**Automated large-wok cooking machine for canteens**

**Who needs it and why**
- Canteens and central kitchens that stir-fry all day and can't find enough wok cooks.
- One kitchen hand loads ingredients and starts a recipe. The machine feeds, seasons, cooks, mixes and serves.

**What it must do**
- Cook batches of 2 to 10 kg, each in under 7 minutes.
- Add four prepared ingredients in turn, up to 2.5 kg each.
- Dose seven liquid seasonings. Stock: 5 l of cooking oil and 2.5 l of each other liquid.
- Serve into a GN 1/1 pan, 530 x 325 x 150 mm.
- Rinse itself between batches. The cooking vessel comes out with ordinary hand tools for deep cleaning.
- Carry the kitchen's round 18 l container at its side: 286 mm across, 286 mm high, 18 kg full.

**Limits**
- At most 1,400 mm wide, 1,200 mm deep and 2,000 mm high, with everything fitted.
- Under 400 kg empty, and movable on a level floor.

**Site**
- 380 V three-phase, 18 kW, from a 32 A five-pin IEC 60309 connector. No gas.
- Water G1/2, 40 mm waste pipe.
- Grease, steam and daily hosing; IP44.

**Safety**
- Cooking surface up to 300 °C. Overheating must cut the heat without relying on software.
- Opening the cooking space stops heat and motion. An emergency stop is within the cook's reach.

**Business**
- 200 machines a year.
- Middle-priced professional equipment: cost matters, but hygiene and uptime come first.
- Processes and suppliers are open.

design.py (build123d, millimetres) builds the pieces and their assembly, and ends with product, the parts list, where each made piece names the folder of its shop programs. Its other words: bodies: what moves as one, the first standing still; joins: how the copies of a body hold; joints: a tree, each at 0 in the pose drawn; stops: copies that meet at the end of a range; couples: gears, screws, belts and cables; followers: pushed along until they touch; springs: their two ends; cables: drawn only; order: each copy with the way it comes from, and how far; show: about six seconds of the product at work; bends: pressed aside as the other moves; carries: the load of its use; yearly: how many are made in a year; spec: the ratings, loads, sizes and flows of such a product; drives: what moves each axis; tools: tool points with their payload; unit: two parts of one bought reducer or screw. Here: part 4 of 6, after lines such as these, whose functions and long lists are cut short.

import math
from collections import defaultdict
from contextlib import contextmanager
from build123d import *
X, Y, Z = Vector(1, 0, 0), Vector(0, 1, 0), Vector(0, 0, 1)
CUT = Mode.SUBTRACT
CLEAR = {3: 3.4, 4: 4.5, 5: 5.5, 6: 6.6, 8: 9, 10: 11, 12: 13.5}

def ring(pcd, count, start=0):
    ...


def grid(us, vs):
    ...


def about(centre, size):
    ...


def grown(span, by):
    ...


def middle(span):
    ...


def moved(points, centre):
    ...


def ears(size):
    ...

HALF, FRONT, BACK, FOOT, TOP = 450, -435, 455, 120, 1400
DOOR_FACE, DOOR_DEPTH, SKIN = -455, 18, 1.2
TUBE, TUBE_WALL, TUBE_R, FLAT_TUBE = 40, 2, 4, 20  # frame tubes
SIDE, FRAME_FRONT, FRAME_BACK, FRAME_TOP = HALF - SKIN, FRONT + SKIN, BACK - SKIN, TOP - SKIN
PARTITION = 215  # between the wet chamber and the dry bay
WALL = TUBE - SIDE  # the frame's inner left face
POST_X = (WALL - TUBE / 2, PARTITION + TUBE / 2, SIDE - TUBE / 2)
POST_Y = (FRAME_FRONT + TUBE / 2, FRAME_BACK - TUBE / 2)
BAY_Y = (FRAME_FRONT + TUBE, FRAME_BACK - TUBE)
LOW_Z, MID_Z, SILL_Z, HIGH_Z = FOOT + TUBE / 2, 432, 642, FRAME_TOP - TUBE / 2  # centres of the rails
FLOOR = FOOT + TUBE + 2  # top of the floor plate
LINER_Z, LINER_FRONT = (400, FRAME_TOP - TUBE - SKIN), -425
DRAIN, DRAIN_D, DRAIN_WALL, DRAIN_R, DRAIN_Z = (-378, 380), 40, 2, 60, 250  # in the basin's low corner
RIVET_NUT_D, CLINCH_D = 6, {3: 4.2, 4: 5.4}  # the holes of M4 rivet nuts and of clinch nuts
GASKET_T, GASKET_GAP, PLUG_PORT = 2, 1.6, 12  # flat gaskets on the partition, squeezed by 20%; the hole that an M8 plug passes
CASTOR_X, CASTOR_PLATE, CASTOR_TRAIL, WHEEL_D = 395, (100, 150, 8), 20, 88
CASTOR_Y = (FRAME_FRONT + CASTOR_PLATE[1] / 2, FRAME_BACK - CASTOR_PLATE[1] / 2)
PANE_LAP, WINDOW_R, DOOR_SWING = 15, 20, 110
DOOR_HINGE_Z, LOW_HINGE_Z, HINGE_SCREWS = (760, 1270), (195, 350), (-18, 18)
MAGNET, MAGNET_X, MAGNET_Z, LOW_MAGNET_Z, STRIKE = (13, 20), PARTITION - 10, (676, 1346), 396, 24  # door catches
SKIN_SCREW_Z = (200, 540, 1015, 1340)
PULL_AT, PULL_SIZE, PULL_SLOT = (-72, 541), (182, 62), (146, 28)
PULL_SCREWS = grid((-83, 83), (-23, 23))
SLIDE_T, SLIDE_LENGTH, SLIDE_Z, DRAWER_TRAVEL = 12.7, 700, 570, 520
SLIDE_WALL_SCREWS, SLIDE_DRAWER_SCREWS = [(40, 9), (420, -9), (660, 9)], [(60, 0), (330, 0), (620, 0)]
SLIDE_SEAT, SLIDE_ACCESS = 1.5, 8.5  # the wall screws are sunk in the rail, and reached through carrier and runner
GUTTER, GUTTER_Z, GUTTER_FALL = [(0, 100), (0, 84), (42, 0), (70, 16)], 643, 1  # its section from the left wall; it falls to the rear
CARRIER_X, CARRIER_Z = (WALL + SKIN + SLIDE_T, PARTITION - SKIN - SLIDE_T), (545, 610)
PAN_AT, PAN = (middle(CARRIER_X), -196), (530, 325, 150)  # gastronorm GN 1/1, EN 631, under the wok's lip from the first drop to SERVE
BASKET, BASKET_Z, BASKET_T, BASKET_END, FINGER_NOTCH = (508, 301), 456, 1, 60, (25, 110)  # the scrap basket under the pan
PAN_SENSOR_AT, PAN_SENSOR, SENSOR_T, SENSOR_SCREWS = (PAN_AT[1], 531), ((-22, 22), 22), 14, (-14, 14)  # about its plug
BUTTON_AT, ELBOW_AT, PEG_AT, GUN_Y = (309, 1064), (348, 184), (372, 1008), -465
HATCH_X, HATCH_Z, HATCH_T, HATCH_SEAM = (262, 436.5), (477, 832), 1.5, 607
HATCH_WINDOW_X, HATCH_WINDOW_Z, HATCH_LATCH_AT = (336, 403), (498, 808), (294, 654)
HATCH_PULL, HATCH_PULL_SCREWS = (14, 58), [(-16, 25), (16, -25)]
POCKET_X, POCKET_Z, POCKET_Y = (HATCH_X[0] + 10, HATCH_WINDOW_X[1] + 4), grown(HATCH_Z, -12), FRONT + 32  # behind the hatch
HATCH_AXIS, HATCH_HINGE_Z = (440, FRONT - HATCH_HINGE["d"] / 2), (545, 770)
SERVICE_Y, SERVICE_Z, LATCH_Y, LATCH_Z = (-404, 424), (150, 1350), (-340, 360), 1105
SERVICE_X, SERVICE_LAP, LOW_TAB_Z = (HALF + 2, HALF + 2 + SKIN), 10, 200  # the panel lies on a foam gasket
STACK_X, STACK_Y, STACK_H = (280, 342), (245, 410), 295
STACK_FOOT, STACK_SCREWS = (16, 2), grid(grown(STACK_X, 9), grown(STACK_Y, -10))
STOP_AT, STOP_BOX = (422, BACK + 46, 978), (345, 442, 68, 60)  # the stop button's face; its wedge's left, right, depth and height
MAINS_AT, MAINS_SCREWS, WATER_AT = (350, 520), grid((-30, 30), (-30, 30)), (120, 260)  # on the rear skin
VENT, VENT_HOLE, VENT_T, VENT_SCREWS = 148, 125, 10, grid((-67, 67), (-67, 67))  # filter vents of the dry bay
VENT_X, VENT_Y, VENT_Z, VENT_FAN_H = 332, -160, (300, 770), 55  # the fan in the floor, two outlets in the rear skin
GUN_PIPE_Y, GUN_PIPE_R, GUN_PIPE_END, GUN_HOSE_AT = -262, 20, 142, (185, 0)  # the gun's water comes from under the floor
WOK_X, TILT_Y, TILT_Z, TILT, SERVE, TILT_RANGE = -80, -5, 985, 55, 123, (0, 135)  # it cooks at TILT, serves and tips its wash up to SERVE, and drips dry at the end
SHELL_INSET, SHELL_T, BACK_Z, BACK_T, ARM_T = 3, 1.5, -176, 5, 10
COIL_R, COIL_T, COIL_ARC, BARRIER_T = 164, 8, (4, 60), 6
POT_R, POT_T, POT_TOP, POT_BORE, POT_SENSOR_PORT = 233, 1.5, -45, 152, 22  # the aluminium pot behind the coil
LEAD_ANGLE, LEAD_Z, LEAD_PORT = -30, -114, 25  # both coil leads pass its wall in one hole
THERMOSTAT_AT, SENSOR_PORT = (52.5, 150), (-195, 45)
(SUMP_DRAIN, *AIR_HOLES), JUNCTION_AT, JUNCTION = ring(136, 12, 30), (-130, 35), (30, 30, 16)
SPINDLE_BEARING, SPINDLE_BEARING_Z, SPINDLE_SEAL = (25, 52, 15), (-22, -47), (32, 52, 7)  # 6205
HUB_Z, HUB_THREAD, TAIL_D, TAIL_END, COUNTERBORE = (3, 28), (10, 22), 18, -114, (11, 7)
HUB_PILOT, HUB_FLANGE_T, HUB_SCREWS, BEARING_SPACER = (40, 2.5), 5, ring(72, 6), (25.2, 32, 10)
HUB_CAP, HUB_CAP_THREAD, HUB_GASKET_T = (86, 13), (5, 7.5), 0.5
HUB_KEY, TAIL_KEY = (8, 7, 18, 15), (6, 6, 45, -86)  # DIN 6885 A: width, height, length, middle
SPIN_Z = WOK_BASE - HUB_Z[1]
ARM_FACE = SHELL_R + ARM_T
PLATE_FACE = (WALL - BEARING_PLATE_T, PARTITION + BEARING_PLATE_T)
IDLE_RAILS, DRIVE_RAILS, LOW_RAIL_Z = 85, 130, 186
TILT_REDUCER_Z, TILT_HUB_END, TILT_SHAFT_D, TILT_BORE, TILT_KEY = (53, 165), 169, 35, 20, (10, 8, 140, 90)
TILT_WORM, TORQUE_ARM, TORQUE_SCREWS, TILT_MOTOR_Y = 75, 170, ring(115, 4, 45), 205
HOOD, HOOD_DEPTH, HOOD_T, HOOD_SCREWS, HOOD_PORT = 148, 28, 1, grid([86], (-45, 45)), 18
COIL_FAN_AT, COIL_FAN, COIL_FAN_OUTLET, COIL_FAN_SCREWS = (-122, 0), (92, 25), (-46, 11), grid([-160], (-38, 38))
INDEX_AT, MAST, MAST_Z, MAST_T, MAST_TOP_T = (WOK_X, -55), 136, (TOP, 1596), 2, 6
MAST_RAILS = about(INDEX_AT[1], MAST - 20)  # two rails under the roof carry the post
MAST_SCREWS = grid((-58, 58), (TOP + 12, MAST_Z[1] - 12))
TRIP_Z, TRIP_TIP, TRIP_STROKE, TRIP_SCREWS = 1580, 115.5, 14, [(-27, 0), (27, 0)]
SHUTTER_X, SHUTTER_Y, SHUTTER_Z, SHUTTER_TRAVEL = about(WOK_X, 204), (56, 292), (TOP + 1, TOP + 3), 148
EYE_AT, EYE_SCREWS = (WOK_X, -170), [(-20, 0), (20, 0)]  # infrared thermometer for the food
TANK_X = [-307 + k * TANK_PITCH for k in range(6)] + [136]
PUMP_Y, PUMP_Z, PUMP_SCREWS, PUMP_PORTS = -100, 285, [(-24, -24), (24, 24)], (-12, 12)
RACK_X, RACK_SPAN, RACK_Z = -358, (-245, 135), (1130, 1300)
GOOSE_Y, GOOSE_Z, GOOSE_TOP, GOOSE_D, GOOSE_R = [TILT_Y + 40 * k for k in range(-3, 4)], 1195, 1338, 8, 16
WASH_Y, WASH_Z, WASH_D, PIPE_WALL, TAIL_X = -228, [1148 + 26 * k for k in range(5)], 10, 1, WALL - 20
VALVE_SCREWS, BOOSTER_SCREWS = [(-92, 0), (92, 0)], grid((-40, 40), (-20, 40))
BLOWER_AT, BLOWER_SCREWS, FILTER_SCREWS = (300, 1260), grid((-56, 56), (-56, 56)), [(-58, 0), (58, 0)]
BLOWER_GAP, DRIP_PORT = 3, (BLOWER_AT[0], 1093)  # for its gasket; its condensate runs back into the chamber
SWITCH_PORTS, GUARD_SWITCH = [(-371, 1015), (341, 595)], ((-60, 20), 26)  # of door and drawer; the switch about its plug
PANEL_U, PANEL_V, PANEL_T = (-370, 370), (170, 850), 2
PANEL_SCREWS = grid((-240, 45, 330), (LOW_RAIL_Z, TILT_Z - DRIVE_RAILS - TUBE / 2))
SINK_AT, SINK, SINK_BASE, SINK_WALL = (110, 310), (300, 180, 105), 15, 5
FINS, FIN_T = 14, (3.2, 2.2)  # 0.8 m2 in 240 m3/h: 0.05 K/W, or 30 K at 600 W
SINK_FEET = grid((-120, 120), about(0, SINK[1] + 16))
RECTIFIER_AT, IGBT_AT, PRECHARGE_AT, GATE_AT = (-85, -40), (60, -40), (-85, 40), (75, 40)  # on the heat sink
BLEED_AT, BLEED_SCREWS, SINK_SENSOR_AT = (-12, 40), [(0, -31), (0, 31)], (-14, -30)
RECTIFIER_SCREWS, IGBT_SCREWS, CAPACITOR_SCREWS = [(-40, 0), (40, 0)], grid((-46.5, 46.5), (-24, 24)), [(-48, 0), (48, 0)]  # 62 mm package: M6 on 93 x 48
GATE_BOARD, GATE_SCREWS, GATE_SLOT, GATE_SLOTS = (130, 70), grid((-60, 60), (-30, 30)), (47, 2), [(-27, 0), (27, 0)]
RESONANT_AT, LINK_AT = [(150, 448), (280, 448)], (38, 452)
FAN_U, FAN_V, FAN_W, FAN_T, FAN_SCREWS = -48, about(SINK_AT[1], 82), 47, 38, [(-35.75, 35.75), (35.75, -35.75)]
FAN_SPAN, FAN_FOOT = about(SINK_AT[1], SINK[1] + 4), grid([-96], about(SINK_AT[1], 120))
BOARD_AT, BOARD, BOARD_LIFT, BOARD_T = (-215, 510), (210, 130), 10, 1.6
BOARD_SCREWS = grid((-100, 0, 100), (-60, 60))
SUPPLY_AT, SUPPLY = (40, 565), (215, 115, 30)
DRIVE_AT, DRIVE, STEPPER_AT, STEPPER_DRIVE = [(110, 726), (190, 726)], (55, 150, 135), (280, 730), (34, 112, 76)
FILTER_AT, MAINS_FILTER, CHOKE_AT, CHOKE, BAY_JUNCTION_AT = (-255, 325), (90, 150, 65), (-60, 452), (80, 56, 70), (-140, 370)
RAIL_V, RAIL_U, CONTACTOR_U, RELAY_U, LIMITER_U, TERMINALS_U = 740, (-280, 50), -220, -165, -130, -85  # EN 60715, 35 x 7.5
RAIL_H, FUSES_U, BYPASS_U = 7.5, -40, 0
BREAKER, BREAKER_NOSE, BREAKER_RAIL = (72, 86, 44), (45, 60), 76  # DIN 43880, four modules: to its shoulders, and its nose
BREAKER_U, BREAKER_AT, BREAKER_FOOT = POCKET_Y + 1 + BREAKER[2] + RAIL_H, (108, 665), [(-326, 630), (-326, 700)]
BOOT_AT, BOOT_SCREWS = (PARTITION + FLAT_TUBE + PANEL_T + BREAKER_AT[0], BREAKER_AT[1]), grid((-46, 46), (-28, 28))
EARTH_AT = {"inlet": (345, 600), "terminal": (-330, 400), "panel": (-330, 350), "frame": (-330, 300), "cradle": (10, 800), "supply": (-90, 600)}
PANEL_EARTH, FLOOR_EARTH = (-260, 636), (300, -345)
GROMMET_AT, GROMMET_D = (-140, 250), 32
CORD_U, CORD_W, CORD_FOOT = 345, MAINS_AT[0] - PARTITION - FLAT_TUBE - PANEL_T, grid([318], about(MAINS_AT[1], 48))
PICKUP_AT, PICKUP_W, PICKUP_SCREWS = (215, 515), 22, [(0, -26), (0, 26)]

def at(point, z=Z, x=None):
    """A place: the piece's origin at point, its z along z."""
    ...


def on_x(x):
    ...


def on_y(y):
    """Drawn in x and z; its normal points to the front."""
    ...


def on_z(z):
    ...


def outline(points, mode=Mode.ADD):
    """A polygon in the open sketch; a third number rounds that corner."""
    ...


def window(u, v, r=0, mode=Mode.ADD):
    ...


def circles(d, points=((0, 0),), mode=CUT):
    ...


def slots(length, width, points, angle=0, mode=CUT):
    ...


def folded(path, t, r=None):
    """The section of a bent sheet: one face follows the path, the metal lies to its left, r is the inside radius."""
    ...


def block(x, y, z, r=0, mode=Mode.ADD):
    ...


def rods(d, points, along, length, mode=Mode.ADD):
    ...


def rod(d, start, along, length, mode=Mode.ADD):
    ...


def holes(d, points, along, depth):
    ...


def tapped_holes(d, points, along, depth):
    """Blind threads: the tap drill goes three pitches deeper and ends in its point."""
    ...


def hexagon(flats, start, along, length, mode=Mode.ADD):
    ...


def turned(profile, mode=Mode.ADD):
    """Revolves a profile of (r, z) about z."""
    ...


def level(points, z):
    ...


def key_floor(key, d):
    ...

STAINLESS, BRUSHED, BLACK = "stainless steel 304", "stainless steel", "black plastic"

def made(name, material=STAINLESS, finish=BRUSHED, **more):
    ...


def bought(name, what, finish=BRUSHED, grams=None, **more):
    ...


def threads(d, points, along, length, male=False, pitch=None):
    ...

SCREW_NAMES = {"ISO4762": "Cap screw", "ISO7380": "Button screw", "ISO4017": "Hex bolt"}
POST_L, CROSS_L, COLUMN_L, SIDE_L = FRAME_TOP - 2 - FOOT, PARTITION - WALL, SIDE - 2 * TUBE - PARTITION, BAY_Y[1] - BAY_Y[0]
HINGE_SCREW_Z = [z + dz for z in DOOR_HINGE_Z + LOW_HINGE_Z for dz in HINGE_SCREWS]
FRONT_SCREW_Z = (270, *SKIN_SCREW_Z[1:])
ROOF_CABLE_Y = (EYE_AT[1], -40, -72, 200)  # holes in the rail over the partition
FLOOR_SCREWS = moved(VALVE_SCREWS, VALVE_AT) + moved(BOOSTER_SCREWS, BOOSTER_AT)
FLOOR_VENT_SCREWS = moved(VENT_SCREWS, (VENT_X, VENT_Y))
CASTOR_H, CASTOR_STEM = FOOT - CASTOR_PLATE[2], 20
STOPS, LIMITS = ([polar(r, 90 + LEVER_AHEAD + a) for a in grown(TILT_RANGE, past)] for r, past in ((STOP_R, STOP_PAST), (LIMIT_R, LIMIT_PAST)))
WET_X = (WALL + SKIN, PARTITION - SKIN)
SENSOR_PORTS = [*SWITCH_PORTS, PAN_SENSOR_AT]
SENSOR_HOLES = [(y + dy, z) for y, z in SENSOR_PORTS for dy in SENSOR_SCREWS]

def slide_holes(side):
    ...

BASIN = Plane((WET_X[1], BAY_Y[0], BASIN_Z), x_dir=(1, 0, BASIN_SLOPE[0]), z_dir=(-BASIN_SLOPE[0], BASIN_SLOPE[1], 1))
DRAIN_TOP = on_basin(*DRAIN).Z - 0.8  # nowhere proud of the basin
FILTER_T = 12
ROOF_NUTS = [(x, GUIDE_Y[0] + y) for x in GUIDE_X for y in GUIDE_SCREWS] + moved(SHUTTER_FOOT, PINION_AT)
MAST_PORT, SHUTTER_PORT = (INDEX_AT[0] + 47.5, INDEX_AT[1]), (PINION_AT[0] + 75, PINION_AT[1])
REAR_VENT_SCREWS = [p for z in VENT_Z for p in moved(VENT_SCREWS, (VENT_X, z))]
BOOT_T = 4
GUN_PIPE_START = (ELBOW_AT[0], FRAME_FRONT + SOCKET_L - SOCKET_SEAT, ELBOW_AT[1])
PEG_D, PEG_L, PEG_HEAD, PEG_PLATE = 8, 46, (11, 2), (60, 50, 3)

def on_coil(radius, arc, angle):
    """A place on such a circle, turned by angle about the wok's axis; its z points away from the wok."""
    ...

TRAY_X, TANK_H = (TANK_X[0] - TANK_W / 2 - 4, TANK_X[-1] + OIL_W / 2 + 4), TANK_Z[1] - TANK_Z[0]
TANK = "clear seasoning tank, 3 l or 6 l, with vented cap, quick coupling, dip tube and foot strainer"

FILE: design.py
@bought("Dip tube", TANK, BLACK, 35, material="PP")
def make_dip_tube():
    with BuildPart() as tube:
        turned([(3, 14), (15, 14), (15, 44), (5, 44), (5, TANK_H - 5), (15.75, TANK_H - 5), (15.75, TANK_H), (19, TANK_H), (19, TANK_H + 4),
                (4.5, TANK_H + 4), (4.5, TANK_H + 10), (3, TANK_H + 10)])
    return tube.part


@made("Pump rack")
def make_pump_rack():
    with BuildPart() as rack:
        with BuildSketch(on_x(TRAY_X[0])):
            folded([(PUMP_Y, PUMP_Z + 38), (PUMP_Y, FLOOR), (PUMP_Y + 40, FLOOR)], 2)
        extrude(amount=TANK_X[-1] + 36 - TRAY_X[0])
        holes(38, [(x, PUMP_Y, PUMP_Z) for x in TANK_X], Y, 2)
        holes(CLINCH_D[4], [(x + u, PUMP_Y, PUMP_Z + v) for x in TANK_X for u, v in PUMP_SCREWS], Y, 2)
    return rack.part


PUMP, PUMP_PORT = "geared DC motor 24 V 12 W 300 rpm with peristaltic pump head, 900 ml/min, and check valve", (43, 16)


@bought("Pump", PUMP, "#d8dde2 plastic", 380)
def make_pump():
    with BuildPart() as pump:
        block(about(0, 62), about(0, 62), (0, 30), 7)
        rod(37, (0, 0, 0), -Z, 76)
        rods(8, [(x, 30, PUMP_PORT[1]) for x in PUMP_PORTS], Y, PUMP_PORT[0] - 30)
        holes(47, [(0, 0, 6)], Z, 20)
        holes(34, [(0, 0, 26)], Z, 4)
        holes(6.1, [(0, 0, -14)], Z, 20)
        holes(CLEAR[4], level(PUMP_SCREWS, 0), Z, 30)
    return pump.part


@bought("Pump rotor", PUMP, BLACK, 30)
def make_pump_rotor():
    with BuildPart() as rotor:
        rod(6, (0, 0, -13.9), Z, 38)
        rod(40, (0, 0, 6.2), Z, 3)
        rods(14, level(ring(28, 3), 9), Z, 16)
    return rotor.part


VALVE_PORTS = [-64 + 32 * k for k in range(5)]


@bought("Valve block", "manifold of five solenoid valves 24 V 5 W, with a free outlet", "brass", 1100)
def make_valve_block():
    with BuildPart() as valves:
        block(about(0, 200), about(0, 36), (0, 3))
        block(about(0, 168), about(0, 36), (3, 40))
        rods(28, [(x, 0, 40) for x in VALVE_PORTS], Z, 38)
        rods(8, [(x, -18, 22) for x in VALVE_PORTS], -Y, 14)
        rods(12, [(x, 18, 22) for x in VALVE_PORTS[::4]], Y, 14)
        holes(CLEAR[4], level(VALVE_SCREWS, 0), Z, 3)
    return valves.part


@bought("Booster pump", "diaphragm booster pump 24 V 60 W, 4 l/min, with 6 bar pressure switch", "black paint", 1900)
def make_booster_pump():
    with BuildPart() as pump:
        block(about(0, 96), (-30, 50), (0, 3), 5)
        block(about(0, 40), (-30, 50), (3, 20))
        rod(66, (0, -50, 45), Y, 110)
        block(about(0, 72), (60, 110), (9, 81), 8)
        rod(12, (-52, 90, 45), X, 104)
        holes(CLEAR[4], level(BOOSTER_SCREWS, 0), Z, 3)
    return pump.part


# ---------------------------------------------------------------- electrics
def rail_screws(length):
    return grid(about(0, length - 24), [0])


RAIL_AT, RAIL_L = (middle(RAIL_U), RAIL_V), RAIL_U[1] - RAIL_U[0]
CASES = {"Power supply": (SUPPLY_AT, SUPPLY), "Tilt drive": (DRIVE_AT[0], DRIVE), "Spin drive": (DRIVE_AT[1], DRIVE),
         "Stepper drive": (STEPPER_AT, STEPPER_DRIVE), "Mains filter": (FILTER_AT, MAINS_FILTER), "Link choke": (CHOKE_AT, CHOKE),
         "Sensor junction": (BAY_JUNCTION_AT, JUNCTION)}
CASE_SCREWS = [p for centre, size in CASES.values() for p in moved(ears(size), centre)]
CAPACITOR_FEET = [p for centre in (*RESONANT_AT, LINK_AT) for p in moved(CAPACITOR_SCREWS, centre)]
PLATE_NUTS = [*moved(SINK_FEET, SINK_AT), *FAN_FOOT, *BREAKER_FOOT, *CORD_FOOT, *moved(rail_screws(RAIL_L), RAIL_AT), *CASE_SCREWS, *CAPACITOR_FEET,
              *moved(PICKUP_SCREWS, PICKUP_AT)]


@made("Electrics plate")
def make_electrics_plate():
    with BuildPart() as plate:
        with BuildSketch():
            window(PANEL_U, PANEL_V, 5)
            circles(CLEAR[4], PANEL_SCREWS)
            circles(CLINCH_D[4], PLATE_NUTS)
            circles(CLINCH_D[3], moved(BOARD_SCREWS, BOARD_AT))
            circles(6, list(EARTH_AT.values()))
            circles(GROMMET_D, [GROMMET_AT])
        extrude(amount=-PANEL_T)
    return plate.part


def sink_section():
    """Two side walls with feet and the fins, which hang from the base and form a tunnel over the plate as high as the fans."""
    half, high, root = SINK[1] / 2, SINK[2], SINK[2] - SINK_BASE
    pitch, (thick, thin) = round(2 * (half - SINK_WALL) / (FINS + 1), 1), FIN_T
    fins = [p for v in (pitch * (k - (FINS - 1) / 2) for k in range(FINS))
            for p in ((v - thick / 2, root), (v - thin / 2, 3), (v + thin / 2, 3), (v + thick / 2, root))]
    wall = [(half - SINK_WALL, root), (half - SINK_WALL, 0), (half + 16, 0), (half + 16, 4), (half, 4), (half, high)]
    return [(-v, w) for v, w in wall[::-1]] + fins + wall


@made("Heat sink", "aluminium 6063-T6", "aluminium")
def make_heat_sink():
    with BuildPart() as sink:
        with BuildSketch(on_x(-SINK[0] / 2)):
            outline(sink_section())
        extrude(amount=SINK[0])
        holes(CLEAR[4], level(SINK_FEET, 0), Z, 4)
        for d, depth, points in ((6, 10, moved(IGBT_SCREWS, IGBT_AT)), (5, 8, moved(RECTIFIER_SCREWS, RECTIFIER_AT)),
                                 (4, 7, [*moved(BLEED_SCREWS, PRECHARGE_AT), *moved(BLEED_SCREWS, BLEED_AT), SINK_SENSOR_AT]),
                                 (3, 7, moved(GATE_SCREWS, GATE_AT))):
            tapped_holes(d, level(points, SINK[2]), -Z, depth)
    return sink.part


def power_module(length, width, d, screws, terminals):
    block(about(0, length), about(0, width), (0, 8), 4)
    block(about(0, 2 * screws[-1][0] - 13), about(0, width - 4), (8, 26), 2)
    with Locations(*level(terminals, 28)):
        Box(13, 12, 4)
    holes(CLEAR[d], level(screws, 0), Z, 8)


RECTIFIER_PINS, IGBT_PINS = [(-22, -14), (0, -14), (22, -14), (-18, 14), (18, 14)], [(-28, 0), (0, 0), (28, 0)]
CAPACITOR_PINS, CAPACITOR_H, BLEED_PINS = [(-22, 0), (22, 0)], 56, [(0, -20), (0, 20)]


@bought("Rectifier", "three-phase bridge rectifier 1600 V 75 A", BLACK, 200)
def make_rectifier():
    with BuildPart() as rectifier:
        power_module(94, 54, 5, RECTIFIER_SCREWS, RECTIFIER_PINS)
    return rectifier.part


@bought("IGBT module", "IGBT half-bridge module 1200 V 300 A, 62 mm", "white plastic", 340, threads=threads(6, level(IGBT_PINS, 30), -Z, 12))
def make_igbt_module():
    with BuildPart() as module:
        power_module(106.4, 61.4, 6, IGBT_SCREWS, IGBT_PINS)
        holes(6, level(IGBT_PINS, 30), -Z, 12)
    return module.part


@bought("Snubber", "snubber film capacitor 2 uF 1200 V with lugs at 28 mm", "#c0281e plastic", 75)
def make_snubber():
    with BuildPart() as snubber:
        block(about(middle([u for u, _ in IGBT_PINS[1:]]), 44), (-42, -10), (0, 34), 3)
        with BuildSketch():
            for u, _ in IGBT_PINS[1:]:
                window(about(u, 14), (-12, 7), 2)
            circles(CLEAR[6], IGBT_PINS[1:])
        extrude(amount=1)
    return snubber.part


bought("Bleed resistor", "aluminium-housed resistor 22k 50 W 1250 V", "brass", 35)
bought("Precharge resistor", "aluminium-housed wire-wound resistor 47 ohm 50 W 1250 V", "brass", 35)


def make_power_resistor():
    with BuildPart() as resistor:
        block(about(0, 16), about(0, 72), (0, 3), 3)
        block(about(0, 16), about(0, 50), (0, 16), 1)
        rods(4, level(BLEED_PINS, 16), Z, 5)
        holes(CLEAR[4], level(BLEED_SCREWS, 0), Z, 3)
    return resistor.part


@bought("Sink sensor", "NTC 10k thermistor in an insulated M4 ring lug", "zinc steel", 3)
def make_sink_sensor():
    with BuildPart() as sensor:
        block(about(0, 9), (-18, 4.5), (0, 1), 4)
        block(about(0, 6), (-18, -7), (0, 5), 1)
        holes(CLEAR[4], [(0, 0, 0)], Z, 1)
    return sensor.part


bought("Link capacitor", "film capacitor 40 uF 800 V, 70 A ripple", "#2a4a9a plastic", 380)
bought("Resonant capacitor", "resonant film capacitor 0.7 uF 2000 V 100 A", "#c8b070 plastic", 380)


def make_capacitor():
    with BuildPart() as capacitor:
        block(about(0, 108), about(0, 20), (0, 3), 4)
        block(about(0, 82), about(0, 56), (0, CAPACITOR_H - 6), 5)
        rods(12, level(CAPACITOR_PINS, CAPACITOR_H - 6), Z, 6)
        holes(CLEAR[4], level(CAPACITOR_SCREWS, 0), Z, 3)
    return capacitor.part


@bought("Current transformer", "current transformer 1000:1, 200 A, 10 to 100 kHz", BLACK, 45)
def make_current_transformer():
    with BuildPart() as pickup:
        block(about(0, 16), about(0, 62), (0, 2), 4)
        block(about(0, 16), about(0, 38), (0, PICKUP_W + 19), 2)
        holes(12, [(-8, 0, PICKUP_W)], X, 16)
        holes(CLEAR[4], level(PICKUP_SCREWS, 0), Z, 2)
    return pickup.part


@made("Fan bracket", "galvanised steel DX51D", "zinc steel")
def make_fan_bracket():
    v = FAN_SPAN
    with BuildPart() as bracket:
        with BuildSketch(on_y(v[0])):
            folded([(FAN_FOOT[0][0] - 10, 0), (FAN_U + 2, 0), (FAN_U + 2, SINK[2])], 2)
        extrude(amount=v[0] - v[1])
        holes(76, [(FAN_U, centre, FAN_W) for centre in FAN_V], X, 2)
        holes(CLINCH_D[4], [(FAN_U, centre + a, FAN_W + b) for centre in FAN_V for a, b in FAN_SCREWS], X, 2)
        holes(CLEAR[4], level(FAN_FOOT, 0), Z, 2)
    return bracket.part


@bought("Tunnel seal", "EPDM foam tape 10 x 8 as a frame of three sides, self-adhesive", "black rubber", 2, material="foam")  # squeezed by 25%
def make_tunnel_seal():
    v = FAN_SPAN
    with BuildPart() as seal:
        with BuildSketch(on_x(FAN_U + 2)):
            window(v, (4, SINK[2]))
            window(grown(v, -10), (0, SINK[2] - 10), 0, CUT)
        extrude(amount=8)
    return seal.part


@bought("Fan", "fan 80 x 80 x 38, 24 V 14 W, 120 m3/h at 100 Pa", BLACK, 190)
def make_fan():
    with BuildPart() as fan:
        with BuildSketch(on_x(0)):
            RectangleRounded(80, 80, 4)
            circles(76)
            circles(CLEAR[4], FAN_SCREWS)
            Circle(16)
            for angle in (0, 60, 120):
                Rectangle(78, 3, rotation=angle)
        extrude(amount=-FAN_T)
    return fan.part


@bought("Board spacer", "hexagon spacer M3 x 10, male and female", "brass", 2,
        threads=threads(3, [(0, 0, 0)], -Z, 6, male=True) + threads(3, [(0, 0, BOARD_LIFT)], -Z, 7))
def make_board_spacer():
    with BuildPart() as spacer:
        hexagon(5.5, (0, 0, 0), Z, BOARD_LIFT)
        rod(3, (0, 0, 0), -Z, 6)
        holes(3, [(0, 0, BOARD_LIFT)], -Z, 7)
    return spacer.part


def bare_board(size, screws, barriers=()):
    with BuildSketch() as shape:
        Rectangle(*size)
        circles(3.2, screws)
        for centre in barriers:
            slots(*GATE_SLOT, [centre])
    extrude(shape.sketch, BOARD_T)


@made("Control board", "FR4", "green plastic")
def make_control_board():
    with BuildPart() as board:
        bare_board(BOARD, BOARD_SCREWS)
    return board.part


@made("Gate board", "FR4", "green plastic")
def make_gate_board():
    with BuildPart() as board:
        bare_board(GATE_BOARD, GATE_SCREWS, GATE_SLOTS)
    return board.part


def make_case(size, vented=True):
    """A boxed unit on a foot with two screw ears; a vented one has cooling slots in its face."""
    w, h, depth = size
    with BuildPart() as case:
        block(about(0, min(w, 40)), about(0, h + 26), (0, 2), 3)
        block(about(0, w), about(0, h), (0, depth), 2)
        if vented:
            with BuildSketch(on_z(depth)):
                slots(0.4 * w, 3, [(-0.2 * w, 8 * k) for k in range(-4, 5)], mode=Mode.ADD)
            extrude(amount=-2, mode=CUT)
        holes(CLEAR[4], level(ears(size), 0), Z, 2)
    return case.part


bought("Power supply", "power supply 230 V to 24 V 350 W with fuse", "aluminium", 760)
bought("Tilt drive", "servo drive 230 V 400 W, 9 A peak, with brake output and safe torque off", "#30343a plastic", 950)
bought("Spin drive", "brushless motor drive 230 V 400 W, 9 A peak, with safe torque off", "#30343a plastic", 900)
bought("Stepper drive", "closed-loop stepper drive 24 V 4 A", "black paint", 280)
bought("Mains filter", "three-phase EMC filter 480 V 36 A with varistors and discharge resistors", "zinc steel", 1200)
bought("Link choke", "potted DC link choke 0.3 mH 40 A", "black paint", 1300)
CONTACTOR, RELAY, LIMITER, TERMINALS, FUSES = (56, 86, 90), (45, 100, 110), (22.5, 90, 70), (62, 60, 44), (18, 60, 44)
bought("Contactor", "contactor 3 poles 400 V 40 A with mirror contact, coil 24 V", "#d0d2d4 plastic", 520)
bought("Bypass contactor", "DC contactor 660 V 40 A with a make auxiliary contact, coil 24 V with 0.3 s on-delay", "#d0d2d4 plastic", 580)
bought("Fuse block", "two fuse terminals 5 x 20 for 24 V, 4 A and 2 A", "#8a9098 plastic", 40)
bought("Safety relay", "safety relay 24 V, two channels, monitored manual reset, six contacts 8 A", "#e8c818 plastic", 320)
bought("Wok limiter", "temperature limiter 24 V for a type K thermocouple, set to 320 C, latching", "#d0d2d4 plastic", 140)
bought("Terminal block", "terminal block 6 mm2 with neutral, earth and two fuse terminals, 4 A and 10 A", "#8a9098 plastic", 160)


def rail_clips(w):
    block(about(0, w), about(0, 44), (RAIL_H - 3, RAIL_H))
    block(about(0, w), about(0, 35), (RAIL_H - 1, RAIL_H), mode=CUT)
    block(about(0, w), about(0, 33.6), (RAIL_H - 3, RAIL_H), mode=CUT)  # the sprung clips hook 0.7 under the rail


def make_rail_unit(size):
    w, h, depth = size
    with BuildPart() as unit:
        block(about(0, w), about(0, h), (RAIL_H, RAIL_H + 0.7 * depth))
        block(about(0, w), about(0, 0.55 * h), (RAIL_H, RAIL_H + depth))
        rail_clips(w)
    return unit.part


@bought("Breaker", "modular circuit breaker C32 with 30 mA residual-current trip, 4 poles 400 V, main switch", "light grey plastic", 450)
def make_breaker():
    (w, h, shoulder), (high, nose) = BREAKER, BREAKER_NOSE
    with BuildPart() as breaker_:
        block(about(0, w), about(0, h), (RAIL_H, RAIL_H + shoulder))
        block(about(0, w), about(0, high), (RAIL_H, RAIL_H + nose))
        block(about(0, w - 8), (0, 10), (RAIL_H + nose, RAIL_H + nose + 9), 2)  # the tied toggles
        holes(7, level(grid((-27, -9, 9, 27), (-33, 33)), RAIL_H + shoulder), -Z, 8)  # to the terminal screws
        rail_clips(w)
    return breaker_.part


bought("DIN rail", f"top-hat rail EN 60715 35 x 7.5, {RAIL_L} long", "zinc steel", 108)
bought("Breaker rail", f"top-hat rail EN 60715 35 x 7.5, {BREAKER_RAIL} long", "zinc steel", 25)

def make_din_rail(length):
    with BuildPart() as rail:
        block(about(0, length), about(0, 27), (0, RAIL_H))
        block(about(0, length), about(0, 35), (RAIL_H - 1, RAIL_H))
        block(about(0, length), about(0, 25), (1, RAIL_H), mode=CUT)
        holes(CLEAR[4], level(rail_screws(length), 0), Z, 1)
    return rail.part


@made("Breaker bracket", "galvanised steel DX51D", "zinc steel")
def make_breaker_bracket():
    w, v = BREAKER_AT
    with BuildPart() as bracket:
        with BuildSketch(on_y(v - 60)):
            folded([(BREAKER_U, w + BREAKER_RAIL / 2), (BREAKER_U, 0), (BREAKER_U + 42, 0)], 2)
        extrude(amount=-120)
        holes(CLINCH_D[4], [(BREAKER_U, v, w + dw) for dw, _ in rail_screws(BREAKER_RAIL)], X, 2)
        holes(CLEAR[4], level(BREAKER_FOOT, 0), Z, 2)
    return bracket.part


@made("Cord bracket", "galvanised steel DX51D", "zinc steel")
def make_cord_bracket():
    with BuildPart() as bracket:
        with BuildSketch(on_y(MAINS_AT[1] - 32)):
            folded([(CORD_U - 36, 0), (CORD_U + 2, 0), (CORD_U + 2, CORD_W + 24)], 2)
        extrude(amount=-64)
        holes(25.5, [(CORD_U, MAINS_AT[1], CORD_W)], X, 2)
        holes(CLEAR[4], level(CORD_FOOT, 0), Z, 2)
    return bracket.part


@bought("Cord gland", "cable gland M25 x 1.5 with strain relief, cable 11 to 17", "light grey plastic", 20, material="PA6",
        threads=threads(25, [(0, 0, 0)], -Z, 8, male=True, pitch=1.5))
def make_cord_gland():
    with BuildPart() as gland:
        turned([(0, -8), (12.5, -8), (12.5, 0), (14, 0), (14, 28, 5), (0, 28)])
        hexagon(30, (0, 0, 0), Z, 6)
        holes(16, [(0, 0, -8)], Z, 36)
    return gland.part


@bought("Earth stud", "STUD M6x16")
def make_earth_stud():
    with BuildPart() as stud:
        rod(6, (0, 0, 0), Z, 16)
    return stud.part


GROMMETS = {"Plate grommet": (GROMMET_D, PANEL_T), "Roof grommet": (GROMMET_D, SKIN), "Rail grommet": (20, TUBE),
            "Small grommet": (10, SKIN), "Wall grommet": (GROMMET_D, SKIN), "Floor grommet": (16, 2), "Hood grommet": (11, HOOD_T)}
HOT_GROMMETS = {"Cradle grommet": (18, BACK_T), "Duct grommet": (11, BACK_T), "Screen grommet": (LEAD_PORT, POT_T), "Cover grommet": (14, SKIN)}
GROMMETS |= HOT_GROMMETS
for grommet_name, (hole_d, grip) in GROMMETS.items():
    bought(grommet_name, f"rubber grommet for a {hole_d} mm hole in {grip} mm", "black rubber", round(hole_d * (grip + 5) / 100, 1),
           material="rubber FKM" if grommet_name in HOT_GROMMETS else "rubber NBR")  # against kitchen grease; the cradle's also run hot


def make_grommet(d, t):
    r = d / 2
    with BuildPart() as grommet:
        turned([(r - 2.4, 2), (r + 2, 2), (r + 2, 0), (r, 0), (r, -t), (r + 0.7, -t), (r - 1, -t - 2), (r - 2.4, -t - 2)])
    return grommet.part


@bought("Cable sleeve", "barbed cable bush for a 20 mm bore", BLACK, 3, material="PA6")
def make_cable_sleeve():
    with BuildPart() as sleeve:
        turned([(9.4, -12), (TILT_BORE / 2 + 0.045, -12), (TILT_BORE / 2 + 0.045, 0), (14, 0), (14, 3), (11, 3), (9.4, 1)])
    return sleeve.part


bought("Nut M4", "ISO4032 M4")
bought("Nut M5", "ISO4035 M5")
bought("Nut M6", "ISO4032 M6")


# ---------------------------------------------------------------- putting it together
# Each call places copies, gives them to a body, names their joins and adds a step to the order of assembly.
places, bodies, joins, joints = defaultdict(list), defaultdict(list, cabinet=[]), [], []
benches, frames = [[]], [(Location(), "cabinet")]
HERE = Location()


def spot(point):
    """A point of the open frame, in the product's."""
    return [round(v, 3) for v in (frames[-1][0] * Pos(Vector(point))).position]


def aim(way):
    frame = frames[-1][0]
    return [round(v, 6) for v in (frame * Pos(Vector(way))).position - frame.position]


@contextmanager
def inside(place, body=None):
    frames.append((frames[-1][0] * place, body or frames[-1][1]))
    yield
    frames.pop()


def step(names, way, travel, **more):
    """way is where the copies come from, or a list of moves from their place outward."""
    route_ = {"path": [aim(move) for move in way]} if isinstance(way, list) else {"from": aim(way), "travel": travel}
    benches[-1].append({"put": names, **route_, **more})


@contextmanager
def group(name, way=Z, travel=200):
    benches.append([])
    yield
    steps = benches.pop()
    benches[-1].append({"group": name, "steps": steps})
    step(["@" + name], way, travel)


def copy(name, place=HERE, body=None):
    places[name].append(frames[-1][0] * place)
    label = f"{name}-{len(places[name])}"
    bodies[body or frames[-1][1]].append(label)
    return label


def join(how, piece, *others):
    joins.extend([piece, other, how] for other in others)


def put(name, place=HERE, way=Z, travel=80, body=None, **joined):
    """One copy; joined: weld=[copies], glue=[copies] and so on."""
    label = copy(name, place, body)
    step([label], way, travel)
    for how, others in joined.items():
        join(how, label, *others)
    return label


def unit(parts, place=HERE, way=Z, travel=80):
    """The parts of one bought unit, in one step. parts: names, or (name, body), or (name, body, its own place)."""
    labels = [copy(p, place) if isinstance(p, str) else copy(p[0], place * (p[2] if len(p) > 2 else HERE), p[1]) for p in parts]
    step(labels, way, travel)
    return labels


def several(name, points, way, travel, body=None, path=None):
    labels = [copy(name, at(p, way), body) for p in points]
    step(labels, path or way, travel)
    return labels


def screws(standard, d, length, points, way=Z, body=None, path=None):
    """Stainless screws with their heads at the points, driven in from way. Those on the cradle, the boxes and the drives get thread locker, which is not listed"""
    name = f"{SCREW_NAMES[standard]} M{d}x{length}"
    bought(name, f"{standard} M{d}x{length}")
    return several(name, points, way, length + 2, body, path)


def clinch(sheet, points, way, d=4):
    for nut in several(f"Clinch nut M{d}", points, way, 10):
        join("press", nut, sheet)


def rivet_nuts(tube, points, way):
    for nut in several("Rivet nut", points, way, 12):
        join("stake", nut, tube)


def sealed_nuts(sheet, points, way):
    join("weld", sheet, *several("Sealed nut", points, way, 15))


def earth_stud(sheet, point, way):
    put("Weld stud", at(point, way), way, 20, weld=[sheet])
    several("Nut M6", [Vector(point) + way], way, 20)


def through_panel(parts, nut, place, t=SKIN, way=-Z):
    with inside(place):
        unit(parts, HERE, Z, 50)
        put(nut, at((0, 0, -t), -Z), way, 40)


def joint(name, kind, point, axis, on=None, **more):
    joints.append({"name": name, "type": kind, "on": on or frames[-1][1], "moves": name, "at": spot(point), "axis": aim(axis), **more})


BUTTON, CAP, BOLT = "ISO7380", "ISO4762", "ISO4017"

# The frame is TIG welded, from its left side across.
def side_rail(name, x, z, way, ends):
    return put(name, at((x, BAY_Y[0], z), Y, X), way, weld=ends)


low_left = put("Side rail", at((POST_X[0], BAY_Y[0], LOW_Z), Y, X))
left_posts = [put(name, Pos(POST_X[0], y, FOOT), way, weld=[low_left]) for name, y, way in zip(("Hinge post", "Skin post"), POST_Y, (-Y, Y))]
low_cross = [put("Cross rail", at((WALL, y, LOW_Z), X, Y), X, weld=[post]) for y, post in zip(POST_Y, left_posts)]
mid_posts = [put("Post", Pos(POST_X[1], y, FOOT), X, weld=[rail]) for y, rail in zip(POST_Y, low_cross)]
low_mid = side_rail("Hose rail", POST_X[1], LOW_Z, X, mid_posts)
low_column = [put("Column rail", at((PARTITION + TUBE, y, LOW_Z), X, Y), X, weld=[post]) for y, post in zip(POST_Y, mid_posts)]
right_posts = [put("Post", Pos(POST_X[2], y, FOOT), X, weld=[rail]) for y, rail in zip(POST_Y, low_column)]
low_right = side_rail("Side rail", POST_X[2], LOW_Z, X, right_posts)
with group("floor", Z, POST_L):
    floor = put("Floor")
    clinch(floor, level(FLOOR_SCREWS, FLOOR - 2), -Z)
    clinch(floor, level(FLOOR_VENT_SCREWS, FLOOR), Z)
    earth_stud(floor, (*FLOOR_EARTH, FLOOR), Z)
join("weld", floor, low_left, low_mid, low_right, *low_cross)
for side, rail, ends in ((-1, low_left, low_cross), (1, low_right, low_column)):
    for y, end in zip(CASTOR_Y, ends):
        put("Castor plate", Pos(side * CASTOR_X, y, CASTOR_H), -Z, weld=[rail, end])
mid_rail, _ = (put("Cross rail", at((WALL, POST_Y[0], z), X, Y), -Y, weld=[left_posts[0], mid_posts[0]]) for z in (MID_Z, SILL_Z))
high_cross = [put("Cross rail", at((WALL, y, HIGH_Z), X, Y), Z, weld=pair) for y, pair in zip(POST_Y, zip(left_posts, mid_posts))]
high_column = [put("Column rail", at((PARTITION + TUBE, y, HIGH_Z), X, Y), Z, weld=pair) for y, pair in zip(POST_Y, zip(mid_posts, right_posts))]
high_side = [side_rail(name, x, HIGH_Z, Z, posts)
             for name, x, posts in zip(("Side rail", "Cable rail", "Side rail"), POST_X, (left_posts, mid_posts, right_posts))]
idle_rails = [side_rail("Bearing rail", WALL - FLAT_TUBE / 2, TILT_Z + side * (IDLE_RAILS + TUBE / 2), -X, left_posts) for side in (-1, 1)]
drive_rails = [side_rail(name, PARTITION + FLAT_TUBE / 2, TILT_Z + side * (DRIVE_RAILS + TUBE / 2), -X, mid_posts)
               for name, side in (("Panel rail", -1), ("Bearing rail", 1))]
low_panel_rail = side_rail("Panel rail", PARTITION + FLAT_TUBE / 2, LOW_RAIL_Z, -X, mid_posts)
IDLE_SIDE, DRIVE_SIDE = at((PLATE_FACE[0], TILT_Y, TILT_Z), -X, Y), at((PLATE_FACE[1], TILT_Y, TILT_Z), X, Y)
idle_plate, drive_plate = put("Idle plate", IDLE_SIDE, -X, weld=idle_rails), put("Drive plate", DRIVE_SIDE, X, weld=drive_rails)
with inside(DRIVE_SIDE):
    join("weld", drive_plate, *several("Tilt stop", level(STOPS, 0), Z, 20), put("Torque post", Pos(-TORQUE_ARM, 0, 0)))
for rail, row in ((low_panel_rail, PANEL_SCREWS[::2]), (drive_rails[0], PANEL_SCREWS[1::2])):
    rivet_nuts(rail, [(PARTITION + FLAT_TUBE, y, z) for y, z in row], X)
for post, y, heights in zip(left_posts, POST_Y, ((*HINGE_SCREW_Z, *FRONT_SCREW_Z), SKIN_SCREW_Z)):
    rivet_nuts(post, [(-SIDE, y, z) for z in heights], -X)
for z in DOOR_HINGE_Z + LOW_HINGE_Z:
    put("Hinge pad", Pos(0, 0, z), -X, weld=left_posts[:1])
for end, way, z in ((0, Y, LATCH_Z), (1, -Y, LATCH_Z), (1, -Y, LOW_TAB_Z)):
    put("Latch tab", at((SERVICE_X[0], BAY_Y[end], z), X, way), X, weld=[right_posts[end]])
put("Holder stay", HERE, X, weld=[floor, right_posts[0]])
tank_tray = put("Tank tray", HERE, Z, 40, weld=[floor])
with group("pump rack", Z, 40):
    pump_rack = put("Pump rack", weld=[floor])
    clinch(pump_rack, [(x + u, PUMP_Y + 2, PUMP_Z + v) for x in TANK_X for u, v in PUMP_SCREWS], Y)

# The wet chamber is welded all round, so that it can be hosed down.
liner = put("Liner", HERE, Y, 900, weld=[left_posts[0], *idle_rails, idle_plate])
partition = put("Partition", HERE, Y, 900, weld=[liner, *mid_posts, drive_plate, floor])
sealed_nuts(liner, [(WALL, y, z) for y, z in slide_holes(1)], -X)
sealed_nuts(partition, [(PARTITION, y, z) for y, z in slide_holes(-1) + SENSOR_HOLES], X)
basin = put("Basin", Location(BASIN), Z, 1000, weld=[liner, partition, mid_rail])
put("Drain pipe", Pos(*DRAIN, DRAIN_TOP), [-Z * 30, Y * 250], weld=[basin])
put("Splash guide", Location((WET_X[0], BAY_Y[0] + 10, GUTTER_Z), (-GUTTER_FALL, 0, 0)), X, weld=[liner])
put("Slide guard", Pos(WET_X[1], BAY_Y[0] + 10, 0), -X, weld=[partition])
with inside(IDLE_SIDE):
    join("weld", liner, *several("Fan stud", level(COIL_FAN_SCREWS, 0), Z, 40))
wash_tubes, nozzle_holders = [], []
for z in WASH_Z:
    with group(f"wash sprayer {z}", X):
        wash_tubes.append(put("Wash tube", at((TAIL_X, WASH_Y, z), X), weld=[liner]))
        nozzle_holders.append(put("Nozzle holder", at((RACK_X, WASH_Y, z), X), X, weld=wash_tubes[-1:]))
sprayer_rack = put("Sprayer rack", HERE, X, weld=[liner, *nozzle_holders])
goosenecks = [put("Gooseneck", Pos(TAIL_X, y, GOOSE_Z), X, 100, weld=[sprayer_rack, liner]) for y in GOOSE_Y]
ceiling = put("Ceiling", HERE, Y, 900, weld=[liner, partition])
clinch(ceiling, level(moved(EYE_SCREWS, EYE_AT), LINER_Z[1] + SKIN), Z)
mast_rails = [put("Cross rail", at((WALL, y, HIGH_Z), X, Y), Z, weld=high_side[:2]) for y in MAST_RAILS]
strikes = [put("Catch strike", Pos(0, 0, z), -Y, weld=mid_posts[:1]) for z in (*MAGNET_Z, LOW_MAGNET_Z)]

# Roof and fixed skins are stitch welded to the frame, and their seams are ground flush.
with group("roof", Z, 120):
    roof = put("Roof")
    clinch(roof, level(ROOF_NUTS + STACK_SCREWS, FRAME_TOP), -Z)
    chute = put("Chute", HERE, -Z, weld=[roof])
    put("Chute lip", HERE, Y, weld=[roof, chute])
join("weld", roof, *high_cross, *high_column, *high_side, *mast_rails)
join("weld", chute, ceiling)
with group("column", -Y, 80):
    column = put("Column", weld=[mid_posts[0], right_posts[0], low_column[0]])
    sealed_nuts(put("Hatch shield", HERE, Y, weld=[column]), [(x, POCKET_Y, z) for x, z in moved(BOOT_SCREWS, BOOT_AT)], Y)
with group("gun pipe", Z, 60):
    gun_pipe = put("Gun pipe", Pos(*GUN_PIPE_START), weld=[floor])
    put("Weld socket", at((ELBOW_AT[0], FRAME_FRONT, ELBOW_AT[1]), Y), -Y, 20, weld=[gun_pipe, column])
put("Side surround", HERE, X, weld=[*right_posts, low_right, high_side[2]])
with group("rear skin", Y, 80):
    rear_skin = put("Rear skin", weld=[left_posts[1], mid_posts[1], right_posts[1]])
    clinch(rear_skin, [(x, FRAME_BACK, z) for x, z in REAR_VENT_SCREWS], -Y)
put("Fascia", HERE, -Y, weld=[mid_rail])
stop_wedge = put("Stop wedge", HERE, Y, weld=[rear_skin])
for drop in (0, STOP_BOX[3] + 1.5):
    put("Wedge cap", Pos(0, 0, -drop), Y, weld=[stop_wedge, rear_skin])
with inside(at((PEG_AT[0], FRAME_FRONT + PEG_PLATE[2], PEG_AT[1]), -Y, X)):
    peg = put("Gun peg", weld=[put("Peg plate", HERE, -Z, weld=[column]), column])
with group("stack", Z, 40):
    stack = put("Stack")
    stack_side = put("Stack side", HERE, -X, weld=[stack])
    put("Stack grille", weld=[stack, stack_side])
    put("Stack foot", HERE, X, weld=[stack])
    put("Stack foot", Location((sum(STACK_X), sum(STACK_Y), 0), (0, 0, 180)), -X, weld=[stack_side])
screws(BUTTON, 4, 6, level(STACK_SCREWS, TOP + STACK_FOOT[1]))
shutter_stops = [put("Shutter stop", Pos(WOK_X, y, TOP), weld=[roof]) for y in (SHUTTER_Y[0] - 4, SHUTTER_Y[1] + SHUTTER_TRAVEL + 4)]
FEEDER = Pos(*INDEX_AT, 0)
with inside(FEEDER):
    post_walls = []
    for name, angle, more in (("Post front", 0, []), ("Post rear", 180, TRIP_SCREWS)):
        with group(name.lower()), inside(Rot(0, 0, angle)):
            post_walls.append(put(name, weld=[roof]))
            for side in (-1, 1):
                clinch(post_walls[-1], [(side * (MAST / 2 - SKIN - MAST_T), y, z) for y, z in MAST_SCREWS if y < 0], -X * side)
            if more:
                clinch(post_walls[-1], [(x, MAST_T - MAST / 2, TRIP_Z + z) for x, z in more], Y)
    put("Post top", weld=post_walls)

with inside(at((BOOT_AT[0], POCKET_Y - SKIN, BOOT_AT[1]), -Y, X)):
    put("Breaker boot", travel=40)
    screws(BUTTON, 4, 10, level(BOOT_SCREWS, BOOT_T))
with group("hatch", -Y):
    hatch = put("Hatch", body="hatch")
    for z in HATCH_HINGE_Z:
        hatch_hinge, hatch_leaf = unit(["Hatch hinge", ("Hatch hinge leaf", "hatch")], at((*HATCH_AXIS, z), -Z, X), -Y)
        join("weld", hatch_leaf, hatch)
        join("weld", hatch_hinge, column)
    put("Hatch window", HERE, Y, body="hatch", glue=[hatch])
    with inside(at((HATCH_LATCH_AT[0], FRONT - HATCH_T, HATCH_LATCH_AT[1]), -Y, X), "hatch"):
        put("Hatch pull", HERE, -Z, 20)
        screws(BUTTON, 3, 6, level(HATCH_PULL_SCREWS, 0))
joint("hatch", "hinge", (*HATCH_AXIS, middle(HATCH_Z)), Z, range=[0, DOOR_SWING], holds_by=[hatch_leaf, hatch_hinge])

for k, (side, y) in enumerate(grid((-1, 1), CASTOR_Y), 1):
    with inside(Location((side * CASTOR_X, y, 0), (0, 0, 90 + 90 * side))):
        axle, kind = (CASTOR_TRAIL, 0, WHEEL_D / 2), "Braked castor" if y > 0 else "Castor"
        unit([kind + " fork", (kind + " wheel", f"castor {k}", at(axle, Y))], HERE, -Z, 30)
        put("Nut M12", Pos(0, 0, FOOT), [Z * 22, X * 110, -Z * 160])  # locks the stem
        joint(f"castor {k}", "hinge", axle, Y)

# Grommets, sensors and the fume path
several("Rail grommet", [(PARTITION + TUBE, y, HIGH_Z) for y in ROOF_CABLE_Y], X, 50, path=[X * 50, -Z * 200, X * 200])
put("Roof grommet", Pos(*MAST_PORT, TOP), [Z * 6, X * 80])
put("Small grommet", Pos(*SHUTTER_PORT, TOP))
put("Small grommet", at((PARTITION, *DRIP_PORT), X), X, 260)
put("Wall grommet", at((WET_X[1], *GROMMET_AT), -X), -X, 20)
put("Floor grommet", Pos(*GUN_HOSE_AT, FLOOR), Z, 20)
put("Rail grommet", at((PARTITION + TUBE, GUN_PIPE_Y, LOW_Z), X), [X * 50, -Z * 100])
for name, gasket, port in zip(("Guard switch", "Guard switch", "Pan sensor"), ("Switch gasket", "Switch gasket", "Sensor gasket"), SENSOR_PORTS):
    with inside(at((WET_X[1] - GASKET_GAP, *port), -X, Y)):  # each is changed from the chamber
        put(gasket, travel=30)
        put(name, travel=30)
        screws(BUTTON, 4, 25, level(grid(SENSOR_SCREWS, [0]), SENSOR_T))
put("Infrared eye", Pos(*EYE_AT, LINER_Z[1]), -Z, 40)
screws(BUTTON, 4, 8, level(moved(EYE_SCREWS, EYE_AT), LINER_Z[1] - 3), -Z)
with group("blower", [X * 25, -Z * 64, X * 260]):
    blower = put("Blower", at((PARTITION + GASKET_GAP, *BLOWER_AT), X, Y))
    put("Blower gasket", glue=[blower])
    put("Inlet gasket", at((PARTITION + GASKET_GAP, *BLOWER_AT), X, Y), -X, glue=[blower])
with inside(at((WET_X[1], *BLOWER_AT), -X, Y)):
    screws(BUTTON, 4, 8, level(BLOWER_SCREWS, 0))
    put("Grease filter", travel=30)
    several("Thumb screw", level(FILTER_SCREWS, FILTER_T), Z, 22)
several("Wash nozzle", [(RACK_X, WASH_Y, z) for z in WASH_Z], X, 10)
for neck, y in zip(goosenecks, GOOSE_Y):
    put("Dosing elbow", at((TAIL_X, y, GOOSE_Z), X, -Z), -X, 20, press=[neck])
for tube, z in zip(wash_tubes, WASH_Z):
    put("Wash elbow", at((TAIL_X, WASH_Y, z), X, -Y), -X, 20, press=[tube])
put("Wash elbow", at((ELBOW_AT[0], GUN_PIPE_Y, GUN_PIPE_END), Z, -X), -Z, 40, press=[gun_pipe])

# Dish drawer
with group("drawer", -Y, 760):
    carrier = put("Pan carrier", body="drawer")
    put("Drawer front", HERE, -Y, body="drawer", weld=[carrier])
    with inside(at((PULL_AT[0], DOOR_FACE, PULL_AT[1]), -Y, X), "drawer"):
        put("Drawer pull", travel=30)
        screws(BUTTON, 4, 8, level(PULL_SCREWS, 2))
        several("Nut M4", level(PULL_SCREWS, -SKIN), -Z, 10)
    for x, turn in zip(WET_X, (0, 180)):
        with inside(Location((x, LINER_FRONT, SLIDE_Z), (0, turn, 0))):
            slide_rail, slide_runner = unit(["Slide rail", ("Slide runner", "drawer")], HERE, -X, 30)
            screws(BUTTON, 4, 8, [(SLIDE_T + 1.5, y, z) for y, z in SLIDE_DRAWER_SCREWS], X, "drawer")
    put("Door target", Location((CARRIER_X[1] - 1.5, LINER_FRONT + SLIDE_LENGTH - 10, SWITCH_PORTS[1][1] - 4), (0, 0, 90)), -X, 30, "drawer",
        glue=[carrier])
    basket = put("Scrap basket", Pos(*PAN_AT, 0), Z, 160, "drawer", rests=[carrier])
    put("Dish pan", Pos(*PAN_AT, CARRIER_Z[1] + BASKET_T), Z, 160, "drawer", rests=[basket])
for x, side in zip(WET_X, (1, -1)):  # in at the carrier's open rear, and through its access holes
    for y, z in slide_holes(side):
        screws(BUTTON, 4, 8, [(x + side * SLIDE_SEAT, y, z)], X * side, path=[X * side * 36, Y * (BAY_Y[1] - 60 - y), X * side * 60, Z * 130, -Y * 820])
joint("drawer", "slide", (WOK_X, DOOR_FACE, SLIDE_Z), -Y, range=[0, DRAWER_TRAVEL], holds_by=[slide_runner, slide_rail])


def board(name, centre, holes_, z):
    several("Board spacer", level(moved(holes_, centre), z), Z, 10)
    put(name, Pos(*centre, z + BOARD_LIFT))
    screws(BUTTON, 3, 6, level(moved(holes_, centre), z + BOARD_LIFT + BOARD_T))


# The electrics plate is fitted out on a bench.
PANEL = at((PARTITION + FLAT_TUBE + PANEL_T, 0, 0), X, Y)
with group("electrics", [Y * 38, X * 55, Z * 170, X * 220]), inside(PANEL):
    electrics_plate = put("Electrics plate")
    clinch(electrics_plate, level(PLATE_NUTS, -PANEL_T), -Z)
    clinch(electrics_plate, level(moved(BOARD_SCREWS, BOARD_AT), -PANEL_T), -Z, 3)
    for place in EARTH_AT.values():
        put("Earth stud", Pos(*place, -PANEL_T), -Z, 20, press=[electrics_plate])
    several("Nut M6", level(EARTH_AT.values(), 0), Z, 20)
    put("Plate grommet", Pos(*GROMMET_AT, 0))
    with inside(Pos(*SINK_AT, 0)):
        put("Heat sink")
        screws(BUTTON, 4, 8, level(SINK_FEET, 4))
        for name, centre, holes_, size in (("Rectifier", RECTIFIER_AT, RECTIFIER_SCREWS, (5, 14)), ("IGBT module", IGBT_AT, IGBT_SCREWS, (6, 16))):
            put(name, Pos(*centre, SINK[2]))
            screws(CAP, *size, level(moved(holes_, centre), SINK[2] + 8))
        with inside(Pos(*IGBT_AT, SINK[2] + 30)):
            put("Snubber")
            screws(BUTTON, 6, 10, level(IGBT_PINS[:1], 0) + level(IGBT_PINS[1:], 1))
        for name, centre in (("Precharge resistor", PRECHARGE_AT), ("Bleed resistor", BLEED_AT)):
            put(name, Pos(*centre, SINK[2]))
            screws(BUTTON, 4, 8, level(moved(BLEED_SCREWS, centre), SINK[2] + 3))
        put("Sink sensor", Pos(*SINK_SENSOR_AT, SINK[2]))
        screws(BUTTON, 4, 6, level([SINK_SENSOR_AT], SINK[2] + 1))
        board("Gate board", GATE_AT, GATE_SCREWS, SINK[2])
    for centre in RESONANT_AT:
        put("Resonant capacitor", Pos(*centre, 0))
    put("Link capacitor", Pos(*LINK_AT, 0))
    screws(BUTTON, 4, 8, level(CAPACITOR_FEET, 3))
    put("Current transformer", Pos(*PICKUP_AT, 0))
    screws(BUTTON, 4, 6, level(moved(PICKUP_SCREWS, PICKUP_AT), 2))
    with group("fan bracket", [-X * 10, Z * 200]):
        fan_bracket = put("Fan bracket")
        clinch(fan_bracket, [(FAN_U + 2, v + a, FAN_W + b) for v in FAN_V for a, b in FAN_SCREWS], X)
        put("Tunnel seal", HERE, X, 20, glue=[fan_bracket])
    screws(BUTTON, 4, 6, level(FAN_FOOT, 2))
    for v in FAN_V:
        put("Fan", Pos(FAN_U, v, FAN_W), -X, 30)
        screws(CAP, 4, 45, [(FAN_U - FAN_T, v + a, FAN_W + b) for a, b in FAN_SCREWS], -X)
    board("Control board", BOARD_AT, BOARD_SCREWS, 0)
    for name, (centre, _) in CASES.items():
        put(name, Pos(*centre, 0))
    screws(BUTTON, 4, 6, level(CASE_SCREWS, 2))
    with inside(Pos(*RAIL_AT, 0)):
        din_rail = put("DIN rail")
        screws(BUTTON, 4, 5, level(rail_screws(RAIL_L), 1))
    put("Cord bracket")
    screws(BUTTON, 4, 6, level(CORD_FOOT, 2))
    through_panel(["Cord gland"], "Gland nut", at((CORD_U, MAINS_AT[1], CORD_W), -X), 2)
    with group("breaker bracket"):
        clinch(put("Breaker bracket"), [(BREAKER_U + 2, BREAKER_AT[1], BREAKER_AT[0] + w) for w, _ in rail_screws(BREAKER_RAIL)], X)
    screws(BUTTON, 4, 6, level(BREAKER_FOOT, 2))
    with inside(at((BREAKER_U, BREAKER_AT[1], BREAKER_AT[0]), -X, Z)):
        breaker_rail = put("Breaker rail")
        screws(BUTTON, 4, 5, level(rail_screws(BREAKER_RAIL), 1))
        put("Breaker", snap=[breaker_rail])
with inside(PANEL):
    screws(BUTTON, 4, 12, level(PANEL_SCREWS, 0), path=[Z * 170, Y * 150, Z * 100])
    for name, u in (("Bypass contactor", BYPASS_U), ("Fuse block", FUSES_U), ("Terminal block", TERMINALS_U), ("Wok limiter", LIMITER_U),
                    ("Safety relay", RELAY_U), ("Contactor", CONTACTOR_U)):
        put(name, Pos(u, RAIL_V, 0), Z, 230, snap=[din_rail])
for name, place in (("Filter fan", at((VENT_X, VENT_Y, FLOOR - 2), -Z, X)), *(("Exit filter", at((VENT_X, BACK, z), Y, -X)) for z in VENT_Z)):
    with inside(place):
        put(name, travel=70)
        screws(BUTTON, 4, 16, level(VENT_SCREWS, VENT_T))

def spindle_set(body):
    """Housing, two bearings and their spacer, spindle, seal, circlip and keys; the spindle turns with body."""
    housing, bearing = put("Spindle housing"), [("Spindle bearing inner", body), "Spindle bearing outer"]
    rings = [unit(bearing, Pos(0, 0, SPINDLE_BEARING_Z[1]), -Z, 40)]
    put("Bearing spacer", Pos(0, 0, SPINDLE_BEARING_Z[0] - BEARING_SPACER[2]), Z, 40, body)
    rings.append(unit(bearing, Pos(0, 0, SPINDLE_BEARING_Z[0]), Z, 40))
    spindle = put("Spindle", HERE, Z, 130, body)
    for inner, outer in rings:
        join("press", inner, spindle)
        join("press", outer, housing)
    put("Spindle seal", Pos(0, 0, -SPINDLE_SEAL[2]), Z, 40, press=[housing])
    put("Spindle circlip", Pos(0, 0, SPINDLE_BEARING_Z[1] - 1.2), -Z, 80, body, snap=[spindle])
    for key_name, key, d in (("Hub key", HUB_KEY, SPINDLE_BEARING[0]), ("Tail key", TAIL_KEY, TAIL_D)):
        put(key_name, Pos(key_floor(key, d), 0, key[3]), X, 20, body, press=[spindle])


def screw_hub(z, grip):
    """The hub under a sheet and its cap over it, grip apart."""
    put("Hub", Pos(0, 0, z), -Z, 60)
    put("Hub cap", Pos(0, 0, z + HUB_Z[1] + grip))
    screws(BUTTON, 5, 14, level(HUB_SCREWS, z + HUB_Z[1] - HUB_FLANGE_T), -Z)


def hub_bolt(z, grip, washer, body):
    top = z + HUB_Z[1] + grip + HUB_CAP[1]
    put(washer, Pos(0, 0, top), body=body)
    screws(BOLT, 10, 35, [(0, 0, top + 2)], Z, body)


# The cradle is built on a bench and lifted in through the door opening.
CRADLE = Location((WOK_X, TILT_Y, TILT_Z), (TILT, 0, 0))
SPIN_DRIVE = Pos(0, 0, SPIN_Z) * Rot(0, 0, 180)  # its motor lies on the left, where the fresh air comes in
THERMOSTAT = on_coil(COIL_R + COIL_T, *THERMOSTAT_AT)
ARMS = [at((side * ARM_FACE, 0, 0), X * side, Z) for side in (-1, 1)]
joint("tilt", "hinge", CRADLE.position, X, range=[a - TILT for a in TILT_RANGE])
